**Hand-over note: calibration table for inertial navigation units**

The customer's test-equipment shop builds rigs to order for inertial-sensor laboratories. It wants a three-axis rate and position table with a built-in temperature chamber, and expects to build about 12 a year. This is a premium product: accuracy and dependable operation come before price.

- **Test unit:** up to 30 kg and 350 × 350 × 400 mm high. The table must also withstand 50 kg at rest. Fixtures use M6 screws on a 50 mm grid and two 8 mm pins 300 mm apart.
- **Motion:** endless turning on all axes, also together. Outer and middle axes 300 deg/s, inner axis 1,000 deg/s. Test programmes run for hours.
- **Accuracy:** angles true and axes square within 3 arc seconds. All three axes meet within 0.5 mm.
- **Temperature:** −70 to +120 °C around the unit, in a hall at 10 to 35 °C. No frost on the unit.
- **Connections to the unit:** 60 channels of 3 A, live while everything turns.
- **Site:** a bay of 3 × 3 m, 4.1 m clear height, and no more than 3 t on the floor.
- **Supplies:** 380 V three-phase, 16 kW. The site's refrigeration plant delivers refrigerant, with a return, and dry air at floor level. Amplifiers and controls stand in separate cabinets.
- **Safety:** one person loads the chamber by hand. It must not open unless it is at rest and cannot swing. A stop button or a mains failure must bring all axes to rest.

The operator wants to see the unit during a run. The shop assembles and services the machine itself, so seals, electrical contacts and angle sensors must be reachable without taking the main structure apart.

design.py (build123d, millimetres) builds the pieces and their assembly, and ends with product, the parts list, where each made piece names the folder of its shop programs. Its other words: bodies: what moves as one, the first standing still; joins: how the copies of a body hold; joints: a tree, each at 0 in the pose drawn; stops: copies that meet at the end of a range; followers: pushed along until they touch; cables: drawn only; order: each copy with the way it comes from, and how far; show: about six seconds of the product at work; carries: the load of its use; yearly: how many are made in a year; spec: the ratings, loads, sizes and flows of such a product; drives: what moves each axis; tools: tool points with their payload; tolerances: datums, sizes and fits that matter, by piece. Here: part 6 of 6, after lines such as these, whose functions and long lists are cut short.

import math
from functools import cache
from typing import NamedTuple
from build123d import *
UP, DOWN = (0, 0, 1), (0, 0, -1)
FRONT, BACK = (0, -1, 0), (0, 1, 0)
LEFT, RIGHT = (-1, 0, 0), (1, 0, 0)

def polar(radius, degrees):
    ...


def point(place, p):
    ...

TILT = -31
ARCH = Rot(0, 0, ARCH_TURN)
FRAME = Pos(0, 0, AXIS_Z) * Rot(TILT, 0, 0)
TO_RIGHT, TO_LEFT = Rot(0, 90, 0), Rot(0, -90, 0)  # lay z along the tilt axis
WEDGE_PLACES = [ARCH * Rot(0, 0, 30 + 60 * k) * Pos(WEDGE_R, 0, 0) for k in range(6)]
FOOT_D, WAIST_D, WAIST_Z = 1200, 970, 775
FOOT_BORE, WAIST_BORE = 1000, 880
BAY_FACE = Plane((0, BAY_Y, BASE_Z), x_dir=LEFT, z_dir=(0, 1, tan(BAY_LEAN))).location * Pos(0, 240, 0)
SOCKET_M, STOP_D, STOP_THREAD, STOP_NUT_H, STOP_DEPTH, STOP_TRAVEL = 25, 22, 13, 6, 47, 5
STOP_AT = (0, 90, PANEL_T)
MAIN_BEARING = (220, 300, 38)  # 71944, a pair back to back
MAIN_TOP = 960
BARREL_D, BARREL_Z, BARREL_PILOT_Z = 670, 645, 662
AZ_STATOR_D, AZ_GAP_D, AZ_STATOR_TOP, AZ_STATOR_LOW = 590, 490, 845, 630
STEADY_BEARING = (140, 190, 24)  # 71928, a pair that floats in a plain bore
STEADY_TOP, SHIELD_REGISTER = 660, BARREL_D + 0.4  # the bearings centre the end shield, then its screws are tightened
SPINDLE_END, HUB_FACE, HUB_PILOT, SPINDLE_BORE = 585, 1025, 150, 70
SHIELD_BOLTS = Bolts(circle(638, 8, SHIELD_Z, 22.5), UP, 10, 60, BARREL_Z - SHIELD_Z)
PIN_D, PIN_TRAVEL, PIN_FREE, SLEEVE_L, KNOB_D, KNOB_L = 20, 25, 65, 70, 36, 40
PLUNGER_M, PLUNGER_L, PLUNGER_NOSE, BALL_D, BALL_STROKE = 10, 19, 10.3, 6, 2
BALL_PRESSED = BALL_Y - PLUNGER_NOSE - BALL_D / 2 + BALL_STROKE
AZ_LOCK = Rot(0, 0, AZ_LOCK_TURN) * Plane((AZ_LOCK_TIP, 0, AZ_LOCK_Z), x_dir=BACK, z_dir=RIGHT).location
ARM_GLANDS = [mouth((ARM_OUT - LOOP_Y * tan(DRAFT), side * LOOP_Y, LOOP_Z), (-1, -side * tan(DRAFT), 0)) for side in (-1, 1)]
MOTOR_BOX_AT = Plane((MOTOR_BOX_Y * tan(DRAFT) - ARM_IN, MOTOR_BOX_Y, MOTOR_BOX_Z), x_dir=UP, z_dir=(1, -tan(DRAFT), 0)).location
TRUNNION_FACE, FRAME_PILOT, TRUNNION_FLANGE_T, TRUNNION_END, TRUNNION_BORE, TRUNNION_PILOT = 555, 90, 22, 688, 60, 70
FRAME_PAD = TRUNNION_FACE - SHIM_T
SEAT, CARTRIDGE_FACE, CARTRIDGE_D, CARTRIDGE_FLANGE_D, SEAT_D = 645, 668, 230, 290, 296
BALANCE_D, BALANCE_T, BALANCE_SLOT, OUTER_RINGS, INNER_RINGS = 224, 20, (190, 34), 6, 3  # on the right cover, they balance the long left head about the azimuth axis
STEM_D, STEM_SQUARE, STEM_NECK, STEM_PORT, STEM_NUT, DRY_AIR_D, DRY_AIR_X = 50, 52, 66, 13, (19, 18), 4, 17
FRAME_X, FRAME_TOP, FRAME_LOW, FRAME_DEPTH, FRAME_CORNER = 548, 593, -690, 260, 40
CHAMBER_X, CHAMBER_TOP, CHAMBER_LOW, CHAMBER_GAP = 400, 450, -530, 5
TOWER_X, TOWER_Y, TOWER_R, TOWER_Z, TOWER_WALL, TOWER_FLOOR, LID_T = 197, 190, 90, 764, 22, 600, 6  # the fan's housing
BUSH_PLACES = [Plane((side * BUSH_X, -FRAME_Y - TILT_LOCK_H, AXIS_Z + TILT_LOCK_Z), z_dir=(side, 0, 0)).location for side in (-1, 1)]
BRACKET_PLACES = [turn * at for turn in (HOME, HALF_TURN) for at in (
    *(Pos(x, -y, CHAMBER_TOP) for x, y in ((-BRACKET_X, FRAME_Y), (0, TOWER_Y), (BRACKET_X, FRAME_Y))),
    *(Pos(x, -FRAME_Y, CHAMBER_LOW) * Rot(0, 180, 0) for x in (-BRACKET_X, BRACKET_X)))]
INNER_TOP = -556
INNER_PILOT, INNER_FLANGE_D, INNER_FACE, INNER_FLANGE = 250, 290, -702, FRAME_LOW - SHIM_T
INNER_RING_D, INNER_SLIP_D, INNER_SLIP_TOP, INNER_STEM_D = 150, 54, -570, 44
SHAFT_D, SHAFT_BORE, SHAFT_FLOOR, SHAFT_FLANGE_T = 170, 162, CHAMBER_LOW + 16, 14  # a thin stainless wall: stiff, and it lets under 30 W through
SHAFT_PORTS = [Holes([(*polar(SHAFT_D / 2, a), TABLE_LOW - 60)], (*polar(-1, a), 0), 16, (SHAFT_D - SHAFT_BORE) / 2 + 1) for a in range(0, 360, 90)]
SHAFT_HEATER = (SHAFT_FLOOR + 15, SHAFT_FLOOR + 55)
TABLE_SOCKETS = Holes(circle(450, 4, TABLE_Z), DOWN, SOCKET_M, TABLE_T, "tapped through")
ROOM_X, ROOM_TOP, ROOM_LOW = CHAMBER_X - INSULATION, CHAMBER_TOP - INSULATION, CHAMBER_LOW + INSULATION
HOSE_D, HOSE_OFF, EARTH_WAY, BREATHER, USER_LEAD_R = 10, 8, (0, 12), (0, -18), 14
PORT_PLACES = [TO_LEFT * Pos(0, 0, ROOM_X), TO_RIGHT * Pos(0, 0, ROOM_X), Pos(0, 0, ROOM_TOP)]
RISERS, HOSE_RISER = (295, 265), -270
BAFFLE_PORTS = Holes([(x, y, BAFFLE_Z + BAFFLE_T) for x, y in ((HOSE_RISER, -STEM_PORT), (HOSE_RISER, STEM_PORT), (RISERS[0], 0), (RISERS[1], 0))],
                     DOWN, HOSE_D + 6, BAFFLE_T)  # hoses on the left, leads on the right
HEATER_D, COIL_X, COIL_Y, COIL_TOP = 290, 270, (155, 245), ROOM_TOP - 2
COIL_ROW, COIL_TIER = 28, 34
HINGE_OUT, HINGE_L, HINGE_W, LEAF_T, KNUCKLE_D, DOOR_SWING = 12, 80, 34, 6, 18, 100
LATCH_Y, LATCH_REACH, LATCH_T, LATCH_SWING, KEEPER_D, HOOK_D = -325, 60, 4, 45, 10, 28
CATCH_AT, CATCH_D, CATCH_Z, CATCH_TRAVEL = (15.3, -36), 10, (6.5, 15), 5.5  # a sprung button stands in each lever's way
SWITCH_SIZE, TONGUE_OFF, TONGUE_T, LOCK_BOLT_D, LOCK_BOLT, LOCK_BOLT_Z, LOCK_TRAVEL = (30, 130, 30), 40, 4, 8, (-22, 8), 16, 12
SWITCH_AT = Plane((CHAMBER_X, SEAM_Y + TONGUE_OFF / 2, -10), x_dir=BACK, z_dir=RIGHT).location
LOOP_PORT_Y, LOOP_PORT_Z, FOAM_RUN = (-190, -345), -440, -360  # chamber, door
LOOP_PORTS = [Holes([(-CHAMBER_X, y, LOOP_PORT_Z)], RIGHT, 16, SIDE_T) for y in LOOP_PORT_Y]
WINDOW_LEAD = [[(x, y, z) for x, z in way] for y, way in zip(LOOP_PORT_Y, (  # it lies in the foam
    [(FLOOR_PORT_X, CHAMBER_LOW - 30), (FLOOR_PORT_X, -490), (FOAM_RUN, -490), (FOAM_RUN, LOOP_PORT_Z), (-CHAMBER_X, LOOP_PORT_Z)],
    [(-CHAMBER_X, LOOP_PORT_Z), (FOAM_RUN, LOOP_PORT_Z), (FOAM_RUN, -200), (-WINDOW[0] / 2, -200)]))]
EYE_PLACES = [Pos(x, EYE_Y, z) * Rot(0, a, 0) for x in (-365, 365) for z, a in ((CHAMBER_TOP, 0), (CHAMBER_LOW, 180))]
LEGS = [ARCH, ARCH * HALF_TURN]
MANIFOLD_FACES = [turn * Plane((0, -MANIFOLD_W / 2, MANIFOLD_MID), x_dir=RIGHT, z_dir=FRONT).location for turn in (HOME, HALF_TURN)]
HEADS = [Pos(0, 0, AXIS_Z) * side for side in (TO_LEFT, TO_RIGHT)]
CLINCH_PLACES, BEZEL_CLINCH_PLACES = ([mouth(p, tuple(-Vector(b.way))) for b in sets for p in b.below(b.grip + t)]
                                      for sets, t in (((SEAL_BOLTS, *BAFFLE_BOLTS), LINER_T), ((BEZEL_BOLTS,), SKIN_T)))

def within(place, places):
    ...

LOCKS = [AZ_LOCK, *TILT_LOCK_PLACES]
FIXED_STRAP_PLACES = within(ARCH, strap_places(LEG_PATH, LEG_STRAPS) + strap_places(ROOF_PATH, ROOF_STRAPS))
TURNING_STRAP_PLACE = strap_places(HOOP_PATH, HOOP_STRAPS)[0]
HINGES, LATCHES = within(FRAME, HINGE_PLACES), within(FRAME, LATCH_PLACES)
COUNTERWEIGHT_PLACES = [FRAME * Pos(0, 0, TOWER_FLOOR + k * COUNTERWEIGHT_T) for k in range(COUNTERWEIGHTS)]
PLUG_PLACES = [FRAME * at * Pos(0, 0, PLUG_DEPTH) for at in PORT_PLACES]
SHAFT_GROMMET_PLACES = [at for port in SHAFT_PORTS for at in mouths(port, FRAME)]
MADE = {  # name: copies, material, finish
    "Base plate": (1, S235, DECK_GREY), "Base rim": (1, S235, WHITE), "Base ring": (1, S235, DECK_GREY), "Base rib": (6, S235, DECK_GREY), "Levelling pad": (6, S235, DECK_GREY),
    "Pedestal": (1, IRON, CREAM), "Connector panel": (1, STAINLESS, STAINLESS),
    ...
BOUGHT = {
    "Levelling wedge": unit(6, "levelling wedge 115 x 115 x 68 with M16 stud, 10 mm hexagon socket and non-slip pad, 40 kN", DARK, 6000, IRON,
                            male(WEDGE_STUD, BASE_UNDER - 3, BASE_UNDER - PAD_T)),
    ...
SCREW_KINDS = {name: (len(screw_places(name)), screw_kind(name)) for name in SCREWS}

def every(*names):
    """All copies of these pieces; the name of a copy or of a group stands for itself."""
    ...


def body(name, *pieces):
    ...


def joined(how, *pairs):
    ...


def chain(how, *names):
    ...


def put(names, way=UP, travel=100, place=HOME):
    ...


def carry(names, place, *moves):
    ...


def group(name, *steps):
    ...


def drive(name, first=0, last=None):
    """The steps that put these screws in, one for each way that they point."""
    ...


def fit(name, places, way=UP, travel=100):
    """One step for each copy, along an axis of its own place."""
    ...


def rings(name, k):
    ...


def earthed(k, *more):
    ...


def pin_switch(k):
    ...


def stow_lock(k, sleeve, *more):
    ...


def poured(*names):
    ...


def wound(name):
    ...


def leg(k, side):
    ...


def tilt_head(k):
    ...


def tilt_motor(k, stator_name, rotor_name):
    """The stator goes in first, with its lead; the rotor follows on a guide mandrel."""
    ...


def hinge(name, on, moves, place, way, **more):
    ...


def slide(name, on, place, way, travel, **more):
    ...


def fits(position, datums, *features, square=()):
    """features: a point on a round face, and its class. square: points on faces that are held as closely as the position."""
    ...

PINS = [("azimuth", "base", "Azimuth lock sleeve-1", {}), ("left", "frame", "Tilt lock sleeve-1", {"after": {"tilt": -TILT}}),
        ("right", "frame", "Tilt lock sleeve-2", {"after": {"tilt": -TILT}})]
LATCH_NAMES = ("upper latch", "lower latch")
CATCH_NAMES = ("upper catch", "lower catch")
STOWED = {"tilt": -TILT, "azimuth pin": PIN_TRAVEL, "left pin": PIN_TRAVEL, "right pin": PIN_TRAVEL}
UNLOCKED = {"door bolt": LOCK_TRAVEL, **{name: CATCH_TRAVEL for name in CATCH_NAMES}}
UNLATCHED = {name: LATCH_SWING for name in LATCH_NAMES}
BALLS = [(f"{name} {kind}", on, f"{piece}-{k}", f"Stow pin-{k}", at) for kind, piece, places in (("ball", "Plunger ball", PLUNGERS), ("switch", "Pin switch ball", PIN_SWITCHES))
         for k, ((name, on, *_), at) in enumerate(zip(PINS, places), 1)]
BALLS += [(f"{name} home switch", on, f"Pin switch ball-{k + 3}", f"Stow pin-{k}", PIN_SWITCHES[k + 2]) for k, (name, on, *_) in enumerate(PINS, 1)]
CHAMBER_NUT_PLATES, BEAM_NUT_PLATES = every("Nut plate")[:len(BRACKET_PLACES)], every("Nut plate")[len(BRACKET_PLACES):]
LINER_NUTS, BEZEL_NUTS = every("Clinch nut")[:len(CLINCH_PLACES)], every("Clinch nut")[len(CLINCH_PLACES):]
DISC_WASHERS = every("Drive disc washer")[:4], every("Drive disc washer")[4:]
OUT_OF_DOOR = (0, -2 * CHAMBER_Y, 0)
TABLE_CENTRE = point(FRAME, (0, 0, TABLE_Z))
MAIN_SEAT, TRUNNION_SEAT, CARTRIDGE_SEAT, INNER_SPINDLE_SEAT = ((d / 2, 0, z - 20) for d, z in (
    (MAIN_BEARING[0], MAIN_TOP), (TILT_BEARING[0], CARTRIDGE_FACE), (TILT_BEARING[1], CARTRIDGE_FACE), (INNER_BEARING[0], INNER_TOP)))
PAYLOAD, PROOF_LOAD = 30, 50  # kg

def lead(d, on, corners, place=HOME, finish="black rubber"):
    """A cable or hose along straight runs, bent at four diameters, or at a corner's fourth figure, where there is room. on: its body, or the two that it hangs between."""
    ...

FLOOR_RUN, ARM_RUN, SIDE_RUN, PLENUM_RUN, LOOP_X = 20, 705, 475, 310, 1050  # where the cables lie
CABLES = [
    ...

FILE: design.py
    lead(9, ("frame", "door"), [LOOP_PORTS[0].at[0], *[(-CHAMBER_X - 75, LOOP_PORT_Y[k], LOOP_PORT_Z + z) for k, z in ((0, 0), (0, 140), (1, 140), (1, 0))], LOOP_PORTS[1].at[0]],
         FRAME),
    lead(6, "door", WINDOW_LEAD[1], FRAME),
    *[lead(HOSE_D, "frame", [(STEM_NUT[1] - ROOM_X, y, 0), (x, y, 0, 3.2 * HOSE_D), (x, y, z), (-RISERS[0], 110, z), (-COIL_X - 8, sum(COIL_Y) / 2 - COIL_ROW, z)], FRAME, "copper")
      for (x, y, _), z in zip(BAFFLE_PORTS.at, (PLENUM_RUN + COIL_TIER, PLENUM_RUN))],

    *[lead(HOSE_D, "table", [(*polar(USER_LEAD_R, a), INNER_SLIP_TOP), (*polar(USER_LEAD_R, a), port.at[0][2]), (x, y, port.at[0][2]), (x, y, z - 22)], FRAME)
      for a, port, (x, y, z) in zip(range(0, 360, 90), SHAFT_PORTS, TABLE_SOCKETS.at)],
    lead(6, "table", [(0, 0, INNER_SLIP_TOP), (0, 0, SHAFT_HEATER[1] - 10), (*polar(SHAFT_BORE / 2 - 2, 45), SHAFT_HEATER[1] - 10)], FRAME),
]

product = {
    "name": "Three-axis rate and position table with temperature chamber",
    "yearly": 12,
    "pieces": {**{name: {"folder": name.lower().replace(" ", "_"), "material": material, "finish": finish} for name, (_, material, finish) in MADE.items()},
               **{name: entry for table in (BOUGHT, SCREW_KINDS) for name, (_, entry) in table.items()}},
    "bodies": {
        "base": every("Base plate"),
        "yoke": body("yoke", "Yoke", "Azimuth spindle", "Main bearing inner ring", "Steady bearing inner ring", "Main lock nut", "Steady lock nut", "Azimuth rotor hub",
                     "Azimuth rotor", "Azimuth encoder ring", "Azimuth slip ring rotor", "Labyrinth ring", "Socket block", "Socket bush", "Yoke hatch", "Plug block-1",
                     "Motor plug box", "Loop gland", "Earth lock washer-4", "Earth lug-4", "Tilt cartridge", "Tilt bearing outer ring", "Tilt spacer", "Tilt retainer",
                     "Tilt stator", "Head cover", "Cable gland-2", "Right tilt stator", "Right head cover", "Balance ring", "Tilt union housing", "Encoder read head-3",
                     "Encoder read head-4", "Tilt slip ring stator", "Slip ring cap", "Gland nut", "Turning arch foot", "Turning arch leg", "Left turning rafter",
                     "Right turning rafter", "Turning arch beam", "Manifold seat", "Manifold", "Manifold cover", "Manifold washer", "Crown union stem", "Union drive disc-2",
                     *DISC_WASHERS[1], "Turning line", "Turning lagging", "Line cuff", "Turning saddle", "Turning strap"),
        "frame": body("frame", "Middle frame", "Trunnion", "Trunnion shim", "Tilt bearing inner ring", "Tilt lock nut", "Tilt rotor hub", "Tilt rotor", "Right tilt rotor",
                      "Tilt union stem", "Union drive disc-1", *DISC_WASHERS[0], "Tilt encoder ring", "Tilt slip ring rotor", "Tilt lock sleeve", "Lock shim", "Ball plunger-2",
                      "Ball plunger-3", *every("Pin switch")[1:3], *every("Pin switch")[4:],
                      "Fan housing lid", "Counterweight", "Weight carrier", "Trim weight", "Hand hole cover", "Plug block-2",
                      "Name plate", "Chamber bracket", "Board cover", "Board standoff", "Interlock board", "Bottom cover", "Spindle cap", "Inner cartridge", "Inner shim",
                      "Table bearing outer ring", "Inner stator", "Inner slip ring stem", "End plate", "Inner read head", "Chamber shell", "Left chamber side",
                      "Right chamber side", *CHAMBER_NUT_PLATES, "Eye nut plate", "Eye bolt", "Liner", "Liner side", *LINER_NUTS, "Breaker frame-1", "Chamber insulation",
                      "Port bush", "Union plug", "Port plug", "Fan plug", "Seal housing", "Seal retainer", "Shaft seal", "Baffle", "Baffle washer", "Baffle grommet",
                      "Heater", "Evaporator", "Thermometer", "Thermal cut-out", "Fan motor", "Loop grommet-1", "Floor grommet", "Hinge bar-1", "Keeper strip", "Back weight",
                      "Hinge fixed leaf", "Latch keeper", "Door switch", "Sensor nut", "Earth lock washer-2", "Earth lug-2", "Earth nut-2", "Earth lock washer-5", "Earth lug-5"),
        "table": body("table", "Table", "Table socket", "Insulating shaft", "Shaft plug", "Shaft grommet", "Shaft heater", "Inner spindle", "Table bearing inner ring",
                      "Inner rotor hub", "Inner rotor", "Inner encoder ring", "Inner slip ring case"),
        "fan": body("fan", "Fan motor shaft", "Fan wheel"),
        "door": body("door", "Door skin", "Left door edge", "Right door edge", "Door liner", "Breaker frame-2", "Door insulation", "Window", "Window bezel", *BEZEL_NUTS,
                     "Outer gasket", "Inner gasket", "Hinge door leaf", "Latch base", "Door switch tongue", "Loop grommet-2", "Hinge bar-2", "Latch strip"),
        "stop button": every("Stop button head"),
        "door bolt": every("Door switch bolt"),
        **{name: [f"Latch lever-{k}"] for k, name in enumerate(LATCH_NAMES, 1)},
        **{name: [f"Latch catch-{k}"] for k, name in enumerate(CATCH_NAMES, 1)},
        **{f"{name} pin": [f"Stow pin-{k}", f"Pin clip-{k}"] for k, (name, *_) in enumerate(PINS, 1)},
        **{name: [ball] for name, _, ball, *_ in BALLS},
    },
    "joins": [
        # MAG welds on the base and the arches, TIG on the chamber and the door
        *joined("weld", *[("Base plate", name) for name in ("Base rim", "Base ring", "Base rib", "Levelling pad")], ("Base ring", "Base rib")),
        *[join for k, side in ((1, "Left"), (2, "Right")) for join in (
            *chain("weld", f"Leg foot-{k}", f"Leg post-{k}", f"{side} leg diagonal", f"{side} leg upright", f"Lower flange-{k}"),
            *[[f"Leg gusset-{j}", f"{name}-{k}", "weld"] for j in (2 * k - 1, 2 * k) for name in ("Leg foot", "Leg post", "Gusset cap")],
            *chain("weld", f"Upper flange-{k}", f"{side} arch upright", f"{side} arch rafter", f"{side} arch beam", "Crown boss"),
            *chain("weld", f"Turning arch foot-{k}", f"Turning arch leg-{k}", f"{side} turning rafter", "Turning arch beam"))],
        *joined("weld", ("Turning arch beam", "Manifold seat"), ("Liner", "Liner side"),
                *[("Chamber shell", name) for name in ("Left chamber side", "Right chamber side", "Hinge bar-1", "Back weight", *CHAMBER_NUT_PLATES, "Eye nut plate")],
                *[("Door skin", name) for name in ("Left door edge", "Right door edge", "Hinge bar-2")], ("Left chamber side", "Hinge bar-1"),
                ("Left door edge", "Hinge bar-2"), ("Right chamber side", "Keeper strip"), ("Right door edge", "Latch strip"),
                *[("Left arch beam", name) for name in BEAM_NUT_PLATES]),
        *joined("press", ("Yoke", "Socket bush"), ("Base rim", "Rim plug"), ("Seal housing", "Shaft seal"), ("Board cover", "Board standoff"),
                ("Breaker frame-2", "Outer gasket"), ("Breaker frame-2", "Inner gasket"),
                ("Insulating shaft", "Shaft plug"), *zip(every("Port bush"), every("Union plug", "Port plug", "Fan plug"))),
        *joined("press", ("Azimuth spindle", "Yoke dowel"), ("Yoke", "Tilt cartridge dowel"), ("Middle frame", "Trunnion dowel"), ("Middle frame", "Inner cartridge dowel"),
                ("Inner spindle", "Shaft dowel"), ("Insulating shaft", "Table dowel")),
        *joined("press", ("End shield", "Steady bearing outer ring")),  # a push fit, which keeps the rings from turning and still lets the pair float
        *[[f"Clinch nut-{k}", sheet, "press"] for k, sheet in enumerate(["Liner-1"] * 4 + ["Liner side-2"] * 2 + ["Liner side-1"] * 2 + ["Door skin-1"] * 4, 1)],
        *joined("snap", ("Chamber shell", "Floor grommet"), ("Baffle", "Baffle grommet"), ("Left chamber side", "Loop grommet-1"), ("Left door edge", "Loop grommet-2"),
                ("Base plate", "Hose grommet"), ("Insulating shaft", "Shaft grommet")),
        # the inner rotor and stator are bonded with retaining compound; the rest is silicone adhesive, tape or the foam's own bond
        *joined("glue", ("Inner rotor hub", "Inner rotor"), ("Inner cartridge", "Inner stator"), ("Insulating shaft", "Shaft heater"), ("Middle frame", "Name plate"),
                *[("Chamber insulation", name) for name in ("Breaker frame-1", "Chamber shell", "Liner", "Port bush")],
                *[("Door insulation", name) for name in ("Breaker frame-2", "Door skin", "Door liner")], ("Door liner", "Window"),
                ("Crown union housing", "Foam sleeve"), ("Left turning rafter", "Turning saddle"), ("Turning line", "Turning lagging"),
                ("Turning line", "Line cuff"), *[pair for name in ("Foam sleeve", "Line lagging", "Line band") for pair in zip(every(name), every("Lagged line"))],
                *zip(every("Line saddle"), ["Leg post-1"] + ["Left leg diagonal"] * 2 + ["Left leg upright"] + ["Left arch upright"] * 2 + ["Left arch rafter"])),
    ],
    "joints": [
        hinge("azimuth", "base", "yoke", Pos(0, 0, MAIN_TOP), UP),
        hinge("tilt", "yoke", "frame", FRAME, RIGHT),
        hinge("spin", "frame", "table", FRAME * Pos(0, 0, INNER_TOP), UP),
        hinge("fan", "frame", "fan", FRAME * Pos(0, 0, TOWER_FLOOR), DOWN),
        hinge("door", "frame", "door", HINGES[1], DOWN, range=[0, DOOR_SWING], after={**STOWED, **UNLOCKED, **UNLATCHED}, holds_by="hand"),
        slide("door bolt", "frame", FRAME * SWITCH_AT * Pos(0, 0, LOCK_BOLT_Z), FRONT, [0, LOCK_TRAVEL], after=STOWED, holds_by=["Door switch bolt-1", "Door switch-1"]),
        *[hinge(name, "door", name, at, UP, range=[0, LATCH_SWING], after={catch: CATCH_TRAVEL}, holds_by=[f"Latch lever-{k}", f"Latch catch-{k}"])
          for k, (name, catch, at) in enumerate(zip(LATCH_NAMES, CATCH_NAMES, LATCHES), 1)],
        *[slide(name, "door", at * Pos(*CATCH_AT, CATCH_Z[0]), DOWN, [0, CATCH_TRAVEL], holds_by=[f"Latch catch-{k}", f"Latch base-{k}"])
          for k, (name, at) in enumerate(zip(CATCH_NAMES, LATCHES), 1)],
        *[slide(f"{name} pin", on, at, DOWN, [0, PIN_TRAVEL], holds_by=[f"Plunger ball-{k}", f"Stow pin-{k}"], **more)
          for k, ((name, on, _, more), at) in enumerate(zip(PINS, LOCKS), 1)],
        *[slide(name, on, at, DOWN, [0, BALL_STROKE - BALL_PRESSED]) for name, on, _, _, at in BALLS],
        slide("stop button", "base", BAY_FACE * Pos(*STOP_AT), DOWN, [0, STOP_TRAVEL], holds_by=["Stop button head-1", "Stop button body-1"]),
    ],
    "stops": [
        {"joint": "door", "at": DOOR_SWING, "between": ["Hinge door leaf-2", "Left chamber side-1"]},
        *[{"joint": name, "at": LATCH_SWING, "between": [f"Latch lever-{k}", f"Latch base-{k}"]} for k, name in enumerate(LATCH_NAMES, 1)],
        *[{"joint": name, "at": at, "between": [f"Latch catch-{k}", f"Latch base-{k}"]} for k, name in enumerate(CATCH_NAMES, 1) for at in (0, CATCH_TRAVEL)],
        *[{"joint": "door bolt", "at": at, "between": ["Door switch bolt-1", "Door switch-1"]} for at in (0, LOCK_TRAVEL)],
        *[{"joint": f"{name} pin", "at": at, "between": [f"{piece}-{k}", sleeve]}
          for k, (name, _, sleeve, _) in enumerate(PINS, 1) for at, piece in ((0, "Pin clip"), (PIN_TRAVEL, "Stow pin"))],
    ],
    "followers": [{"joint": name, "between": [ball, pin], "toward": -1} for name, _, ball, pin, _ in BALLS],
    # With the azimuth at 300 degrees a second, the frame's long shape asks up to 1290 N m of the tilt motors, and with both axes at that rate 2580 N m of the azimuth's.
    # Both lie under the peaks. At 45 degrees of tilt the rated torque holds 235 degrees a second for good; faster runs are timed by the drives' thermal model.
    "drives": [
        {"joint": "azimuth", "by": ["Azimuth stator-1", "Azimuth rotor-1"], "rated": 1350, "peak": 3000, "speed": 300, "brake": False},
        {"joint": "tilt", "by": ["Tilt stator-1", "Tilt rotor-1"], "rated": 550 + 255, "peak": 1470 + 680, "speed": 300, "brake": False},  # the left and the right motor together
        {"joint": "spin", "by": ["Inner stator-1", "Inner rotor-1"], "rated": 35, "peak": 90, "speed": 1000, "brake": False},
        {"joint": "fan", "by": ["Fan motor-1", "Fan motor shaft-1"], "rated": 0.8, "peak": 1.6, "speed": 8400, "brake": False},
    ],
    "tools": [{"on": "Table-1", "at": list(TABLE_CENTRE), "payload_kg": PAYLOAD}],
    "carries": [{"on": ["Table-1"], "newtons": 10 * PROOF_LOAD}],
    "cables": CABLES,
    "order": [
        group("base frame", put("Base plate"), put("Base rim", DOWN), put("Base ring", DOWN), put("Base rib", DOWN), put("Levelling pad", DOWN),
              put("Hose grommet", DOWN, 30), *fit("Rim plug", WEDGE_PLACES, RIGHT, 20)),
        stow_lock(1, "Azimuth lock sleeve"), stow_lock(2, "Tilt lock sleeve-1", pin_switch(2), pin_switch(5)), stow_lock(3, "Tilt lock sleeve-2", pin_switch(3), pin_switch(6)),
        group("azimuth rotor", put("Azimuth rotor"), put("Azimuth rotor hub"), *drive("Azimuth rotor screw")),
        group("azimuth unit", put("Azimuth housing"), put(rings("Main", 1), UP, 150), put(rings("Main", 2), UP, 150), put("Azimuth spacer"), put("Azimuth retainer"),
              *drive("Azimuth retainer screw"), put("@stow lock 1", UP, 100, AZ_LOCK), *drive("Azimuth lock screw"), pin_switch(1),
              carry(["Pin switch-4", "Pin switch ball-4"], AZ_LOCK, (0, -90, 0), (0, 0, 30), (0, -250, 0)),  # past the rim of the cast barrel
              put("Azimuth spindle", UP, 460), put("Main lock nut", DOWN, 320), put("@azimuth rotor", DOWN, 290), *drive("Azimuth hub screw"), put("Azimuth stator", DOWN, 280),
              put("End shield", DOWN), put(rings("Steady", 2), DOWN), put(rings("Steady", 1), DOWN), put("Steady lock nut", DOWN), *drive("End shield screw"),
              put("Azimuth encoder ring", DOWN), put(["Azimuth slip ring rotor", "Azimuth slip ring stator"], DOWN), *drive("Azimuth encoder screw"),
              put(["Encoder read head-1", "Encoder read head-2"], DOWN, 300), *drive("Azimuth read head screw"), put("Torque arm", DOWN, 300), *drive("Torque arm screw"),
              *drive("Slip ring stator screw"), *earthed(3), *drive("Shield earth screw")),
        group("pedestal", put("Pedestal"), put("@azimuth unit", UP, 480), *drive("Housing screw"), put("@base frame", DOWN), *drive("Pedestal screw"),
              put("Levelling wedge", DOWN)),
        group("panel", put("Connector panel"), put(["Signal socket", "Power socket", "Refrigerant coupling", "Dry air coupling"], UP, 30, BAY_FACE), put("Panel nut", DOWN, 30, BAY_FACE),
              *drive("Earth screw"), *earthed(1, "nut"),
              put(["Stop button body", "Stop button head"], UP, 30, BAY_FACE), put("Stop button nut", DOWN, 30, BAY_FACE), put("Stop button contacts", DOWN, 30, BAY_FACE)),
        group("yoke", put("Yoke"), *fit("Socket bush", BUSH_PLACES, DOWN, 40), put("Labyrinth ring", DOWN), *drive("Labyrinth screw"), put("Socket block", DOWN),
              *drive("Socket block screw"), *fit("Loop gland", ARM_GLANDS, UP, 20), put("Motor plug box", UP, 20, MOTOR_BOX_AT), *drive("Motor plug box screw")),
        group("hatch", put("Yoke hatch"), put("Plug block-1", DOWN, 20), *drive("Yoke plug block screw")),
        group("right cover", put("Right head cover"), *[put(name, LEFT, 20) for name in every("Balance ring")[:INNER_RINGS]], *drive("Inner balance screw")),
        group("cap", put("Slip ring cap"), put(every("Loop gland")[2:], RIGHT, 20), put("Gland nut", LEFT, 20)),
        group("inner rotor", put("Inner rotor hub"), put("Inner rotor", UP, 60, FRAME)),
        group("end plate", put("End plate"), put("Inner read head", UP, 20, FRAME), *drive("Inner read head screw")),
        group("inner spindle", put("Inner spindle"), put(rings("Table", 1), DOWN, 120, FRAME), *drive("Inner ring screw")),
        group("inner unit", put("Inner cartridge"), put("@inner spindle", UP, 100, FRAME), *drive("Outer ring screw"), put("Inner shim", UP, 180, FRAME),
              put("Inner stator", DOWN, 100, FRAME), put("@inner rotor", DOWN, 100, FRAME),
              put("Inner encoder ring", DOWN, 40, FRAME),
              put(["Inner slip ring case", "Inner slip ring stem"], DOWN, 150, FRAME), *drive("Inner hub screw"), put("@end plate", DOWN, 60, FRAME), *drive("End plate screw"),
              *drive("Slip ring stem screw")),
        group("liner", put("Liner"), put("Liner side-1", RIGHT, 20), put("Liner side-2", LEFT, 20), *fit("Clinch nut", within(FRAME, CLINCH_PLACES), UP, 10)),
        group("chamber", put("Chamber shell"), put("Back weight", FRONT, 680, FRAME),
              *fit("Nut plate", within(FRAME, BRACKET_PLACES), DOWN, 20), *fit("Eye nut plate", within(FRAME, EYE_PLACES), DOWN, 20),
              put("Left chamber side", LEFT, 20), put("Right chamber side", RIGHT, 20), put("Hinge bar-1", FRONT, 50, FRAME), put("Keeper strip", LEFT, 20),
              put("Loop grommet-1", LEFT, 20), put("Floor grommet", DOWN, 20, FRAME),
              put("@liner", FRONT, 650, FRAME), *fit("Port bush", within(FRAME, PORT_PLACES)), poured("Chamber insulation"),
              put("Breaker frame-1", FRONT, 20, FRAME), put("Union plug", DOWN, 40, PLUG_PLACES[0]), put("Port plug", DOWN, 40, PLUG_PLACES[1])),
        group("seal", put("Seal housing"), put("Shaft seal", UP, 20, FRAME)),
        group("plenum", put("Baffle"), put("Baffle grommet", UP, 20, FRAME), *drive("Baffle earth screw"), *earthed(2, "nut"),
              put(["Heater", "Evaporator", "Thermometer"], UP, 130, FRAME), *drive("Plenum screw"), put(["Sensor nut-1", "Thermal cut-out"], DOWN, 80, FRAME),
              put("Sensor nut-2", UP, 20, FRAME)),
        group("insulating shaft", put("Insulating shaft"), put("Shaft plug", DOWN, 40, FRAME), put("Shaft heater", UP, 250, FRAME),
              *fit("Shaft grommet", SHAFT_GROMMET_PLACES, UP, 20)),
        group("table", put("Table"), put("Table socket", UP, 30, FRAME)),
        group("board cover", put("Board cover"), put("Board standoff", FRONT, 20, FRAME), put("Interlock board", BACK, 180, FRAME), *drive("Board screw")),
        group("door", put("Door skin"), *[put(name, BACK, 10, FRAME) for name in BEZEL_NUTS], put("Left door edge", LEFT, 20), put("Right door edge", RIGHT, 20),
              put("Hinge bar-2", BACK, 50, FRAME), put("Latch strip", LEFT, 20), put("Breaker frame-2", BACK, 20, FRAME), put("Door liner", BACK, 20, FRAME),
              put("Window", FRONT, 100, FRAME), put("Window bezel", FRONT, 20, FRAME), *drive("Bezel screw"), put("Loop grommet-2", LEFT, 20), poured("Door insulation"),
              put(["Outer gasket", "Inner gasket"], BACK, 20, FRAME),
              *[put([f"Hinge door leaf-{k}", f"Hinge fixed leaf-{k}"], LEFT, 30) for k in (1, 2, 3)], *drive("Door leaf screw")),
        group("middle frame", put("Middle frame"), put("@chamber", FRONT, 620, FRAME),
              *fit("Chamber bracket", within(FRAME, BRACKET_PLACES), FRONT, 320), *drive("Bracket foot screw"), *drive("Bracket leg screw"),
              *fit("Eye bolt", within(FRAME, EYE_PLACES), UP, 20),
              put("@inner unit", DOWN, 200, FRAME), *drive("Inner cartridge screw"), *drive("Inner cartridge dowel"), *earthed(5), *drive("Frame earth screw"),
              carry("@seal", FRAME, (0, 0, 100), OUT_OF_DOOR), carry("Seal retainer", FRAME, (0, 0, 20), OUT_OF_DOOR), *drive("Seal housing screw"),
              carry("@insulating shaft", FRAME, (0, 0, 110), OUT_OF_DOOR),
              *[carry(name, FRAME, (0, 0, 300), OUT_OF_DOOR) for name in ("Insulating shaft screw", "Shaft dowel")],
              put(["Fan motor", "Fan motor shaft"], UP, 460, FRAME), *drive("Fan motor screw"), carry("Fan plug", FRAME, (0, 0, -80), OUT_OF_DOOR),
              carry("Fan wheel", FRAME, (0, 0, -30), OUT_OF_DOOR),
              carry("Fan wheel screw", FRAME, (0, 0, -100), OUT_OF_DOOR),
              carry("@plenum", FRAME, (0, 0, -140), OUT_OF_DOOR), carry("Baffle washer", FRAME, (0, 0, -40), OUT_OF_DOOR), *drive("Baffle screw"),
              carry("@table", FRAME, (0, 0, 20), OUT_OF_DOOR), *[carry(name, FRAME, (0, 0, 60), OUT_OF_DOOR) for name in ("Table screw", "Table dowel")],
              *fit("Counterweight", COUNTERWEIGHT_PLACES, UP, 180), *drive("Counterweight screw"), put("Plug block-2", FRONT, 300, FRAME), *drive("Frame plug block screw"),
              put("@board cover", DOWN, 220, FRAME), *drive("Board cover screw"), put("Bottom cover", DOWN, 50, FRAME), put("Spindle cap", DOWN, 20, FRAME),
              *drive("Spindle cap screw"),
              put("Weight carrier", DOWN, 60, FRAME), *drive("Balance weight screw"), put("Trim weight", DOWN, 40, FRAME), *drive("Trim weight screw"),
              put(["Hand hole cover", "Name plate"], FRONT, 300, FRAME), *drive("Hand hole screw"), put("Lock shim", FRONT, 300, FRAME), put("@stow lock 2", FRONT, 300, FRAME),
              put("@stow lock 3", FRONT, 300, FRAME), *drive("Tilt lock screw"),
              put("@door", FRONT, 100, FRAME), *drive("Hinge screw"), put("Latch keeper", RIGHT, 200), *drive("Keeper screw"),
              put(["Door switch", "Door switch bolt", "Door switch tongue"], RIGHT, 200), *drive("Door switch screw"), *drive("Door tongue screw"),
              *[put([f"Latch base-{k}", f"Latch lever-{k}", f"Latch catch-{k}"], RIGHT, 200) for k in (1, 2)], *drive("Latch screw")),
        group("turning arch", put("Turning arch beam"), put("Manifold seat"), put("Left turning rafter", LEFT), put("Right turning rafter", RIGHT), put("Turning arch leg", DOWN),
              put("Turning arch foot", DOWN),
              put("Manifold"), put("Manifold washer", DOWN, 70), *drive("Manifold screw"), put("Union drive disc-2"), put(DISC_WASHERS[1]), *drive("Crown disc screw")),
        leg(1, "Left"), leg(2, "Right"),
        group("left beam", put("Left arch beam"), *[put(name, RIGHT, 400, ARCH) for name in BEAM_NUT_PLATES]),
        group("upper arch", put("Crown boss"), put("@left beam", LEFT, 100, ARCH), put("Right arch beam", RIGHT, 100, ARCH),
              put(["Left arch rafter", "Right arch rafter"], DOWN),
              put(["Left arch upright", "Right arch upright"], DOWN), put("Upper flange", DOWN)),

        put("@pedestal"), put("@panel", UP, 80, BAY_FACE), *drive("Panel screw"),
        put("@yoke", UP, 120), *drive("Yoke screw"), *drive("Yoke dowel"), *earthed(4), *drive("Yoke earth screw"), put("@hatch", UP, 170), *drive("Hatch screw"),
        put("@middle frame", UP, 1100), *tilt_head(1), *tilt_head(2), put("Fan housing lid", UP, 20, FRAME), *drive("Lid screw"),
        put("Tilt retainer", RIGHT, 160), *drive("Tilt retainer screw"), put("Tilt encoder ring", RIGHT, 140), put(["Encoder read head-3", "Encoder read head-4"], RIGHT, 160),
        *drive("Tilt read head screw"), *tilt_motor(2, "Right tilt stator", "Right tilt rotor"),
        put(["Tilt slip ring rotor", "Tilt slip ring stator"], RIGHT, 130), *drive("Tilt slip ring screw"), put("@right cover", RIGHT, 220), *drive("Right cover screw"),
        *drive("Right stator screw"), *[put(name, RIGHT, 140) for name in every("Balance ring")[INNER_RINGS:]], *drive("Outer balance screw"),
        put("@cap", RIGHT, 160), *drive("Cap rim screw"), *drive("Cap end screw"),
        *tilt_motor(1, "Tilt stator", "Tilt rotor"), put("Union drive disc-1", LEFT, 220), put(DISC_WASHERS[0], LEFT, 220), *drive("Tilt disc screw"),
        put("Head cover", LEFT, 20), *drive("Head cover screw"), *drive("Tilt stator screw"), *drive("Stator set screw"), put("Cable gland-2", LEFT, 20),
        put(["Tilt union housing", "Tilt union stem"], LEFT, 660), *drive("Tilt union screw"),
        put("@turning arch", UP, 600), *drive("Turning arch screw"), put("Turning saddle", BACK, 40, TURNING_STRAP_PLACE), put("Turning line", LEFT, 150),
        poured("Turning lagging"), wound("Line cuff"), put("Turning strap", BACK, 140, TURNING_STRAP_PLACE), *drive("Turning strap screw"),
        put("@Left leg", LEFT, 500, ARCH), put("@Right leg", RIGHT, 500, ARCH),
        *[carry(every("Leg foot screw")[4 * k + j:4 * k + 4:2], at, (0, 0, 40), (0, side * 500, 0)) for k, at in enumerate(LEGS) for j, side in enumerate((-1, 1))],
        put("@upper arch", UP, 1400), *drive("Arch flange screw"),
        put("Crown shim"), put(["Crown union housing", "Crown union stem"], UP, 180), put("Crown union washer", UP, 20), *drive("Crown union screw"),
        *fit("Manifold cover", MANIFOLD_FACES, UP, 20), *drive("Manifold cover screw"),
        put("Cable gland-1", UP, 20), put(["Line post", "Lamp bracket"]), *drive("Line post screw"), *drive("Lamp bracket screw"),
        put("Signal tower", FRONT, 30, ARCH), put("Signal tower nut", BACK, 20, ARCH),
        *fit("Line saddle", FIXED_STRAP_PLACES, BACK, 40), put("Lagged line", LEFT, 400, ARCH), *fit("Line strap", FIXED_STRAP_PLACES, BACK, 170), *drive("Line strap screw"),
        poured("Line lagging"), wound("Line band"), put("Foam sleeve"),
    ],
    "show": [
        {"move": {"tilt": -TILT}, "seconds": 0.8},
        {"move": STOWED, "seconds": 0.2},
        {"move": UNLOCKED, "seconds": 0.1},
        {"move": UNLATCHED, "seconds": 0.2},
        {"move": {"door": 90}, "seconds": 0.7},
        {"move": {"spin": 180}, "seconds": 0.6},  # by hand, for loading
        {"move": {"door": 0}, "seconds": 0.7},
        {"move": dict.fromkeys(UNLATCHED, 0), "seconds": 0.2},
        {"move": dict.fromkeys(UNLOCKED, 0), "seconds": 0.1},
        {"move": {"azimuth pin": 0, "left pin": 0, "right pin": 0}, "seconds": 0.2},
        {"move": {"azimuth": 360, "tilt": 360, "spin": 1440, "fan": 7200}, "seconds": 3.5},
    ],

    "tolerances": {
        "Azimuth housing": fits(0.1, [(WAIST_BORE / 2 + 30, 30, WAIST_Z), (MAIN_BEARING[1] / 2, 0, MAIN_TOP - 30)], ((MAIN_BEARING[1] / 2, 0, MAIN_TOP - 30), "H7"),
                                ((BARREL_D / 2, 0, BARREL_Z + 8), "h7")),
        "End shield": fits(0.1, [(SHIELD_BOLTS.at[0][0] + 25, 0, AZ_STATOR_LOW), (SHIELD_REGISTER / 2, 0, BARREL_Z)], ((SHIELD_REGISTER / 2, 0, BARREL_Z), "H7"),
                           ((STEADY_BEARING[1] / 2, 0, STEADY_TOP - 20), "H6")),
        "Yoke": fits(0.2, [(200, 100, HUB_FACE), (HUB_PILOT / 2, 0, HUB_FACE + 10)], ((HUB_PILOT / 2, 0, HUB_FACE + 10), "H7"),
                     *((point(head, (CARTRIDGE_D / 2, 0, SEAT - 15)), "H7") for head in HEADS)),
        "Middle frame": fits(0.15, [(200, 60, FRAME_LOW), (INNER_PILOT / 2, 0, FRAME_LOW + 10)], ((INNER_PILOT / 2, 0, FRAME_LOW + 10), "H7"),
                             *((point(side, (FRAME_PILOT / 2, 0, FRAME_PAD - 15)), "H7") for side in (TO_LEFT, TO_RIGHT)),
                             square=[point(side, (65, 0, FRAME_PAD)) for side in (TO_LEFT, TO_RIGHT)]),
        "Azimuth spindle": fits(0.015, [(MAIN_BEARING[0] / 2 + 6, 0, MAIN_TOP), MAIN_SEAT], (MAIN_SEAT, "js5"), ((STEADY_BEARING[0] / 2, 0, STEADY_TOP - 20), "js5")),
        "Trunnion": fits(0.01, [(65, 0, TRUNNION_FACE), TRUNNION_SEAT], (TRUNNION_SEAT, "js5")),
        "Tilt cartridge": fits(0.01, [(140, 20, SEAT), CARTRIDGE_SEAT], (CARTRIDGE_SEAT, "H6")),
        "Inner spindle": fits(0.01, [(88, 0, INNER_TOP), INNER_SPINDLE_SEAT], (INNER_SPINDLE_SEAT, "h5")),
        "together": [["Yoke", "Azimuth spindle"], ["Yoke", "Tilt cartridge"], ["Middle frame", "Trunnion"], ["Middle frame", "Inner cartridge"],
                     ["Inner spindle", "Insulating shaft"], ["Insulating shaft", "Table"]],
    },
    "spec": {"grams": 2400000,
             "volts": 380, "watts": 16000, "celsius": [10, 35], "hot": {"Heater-1": 350}},
}
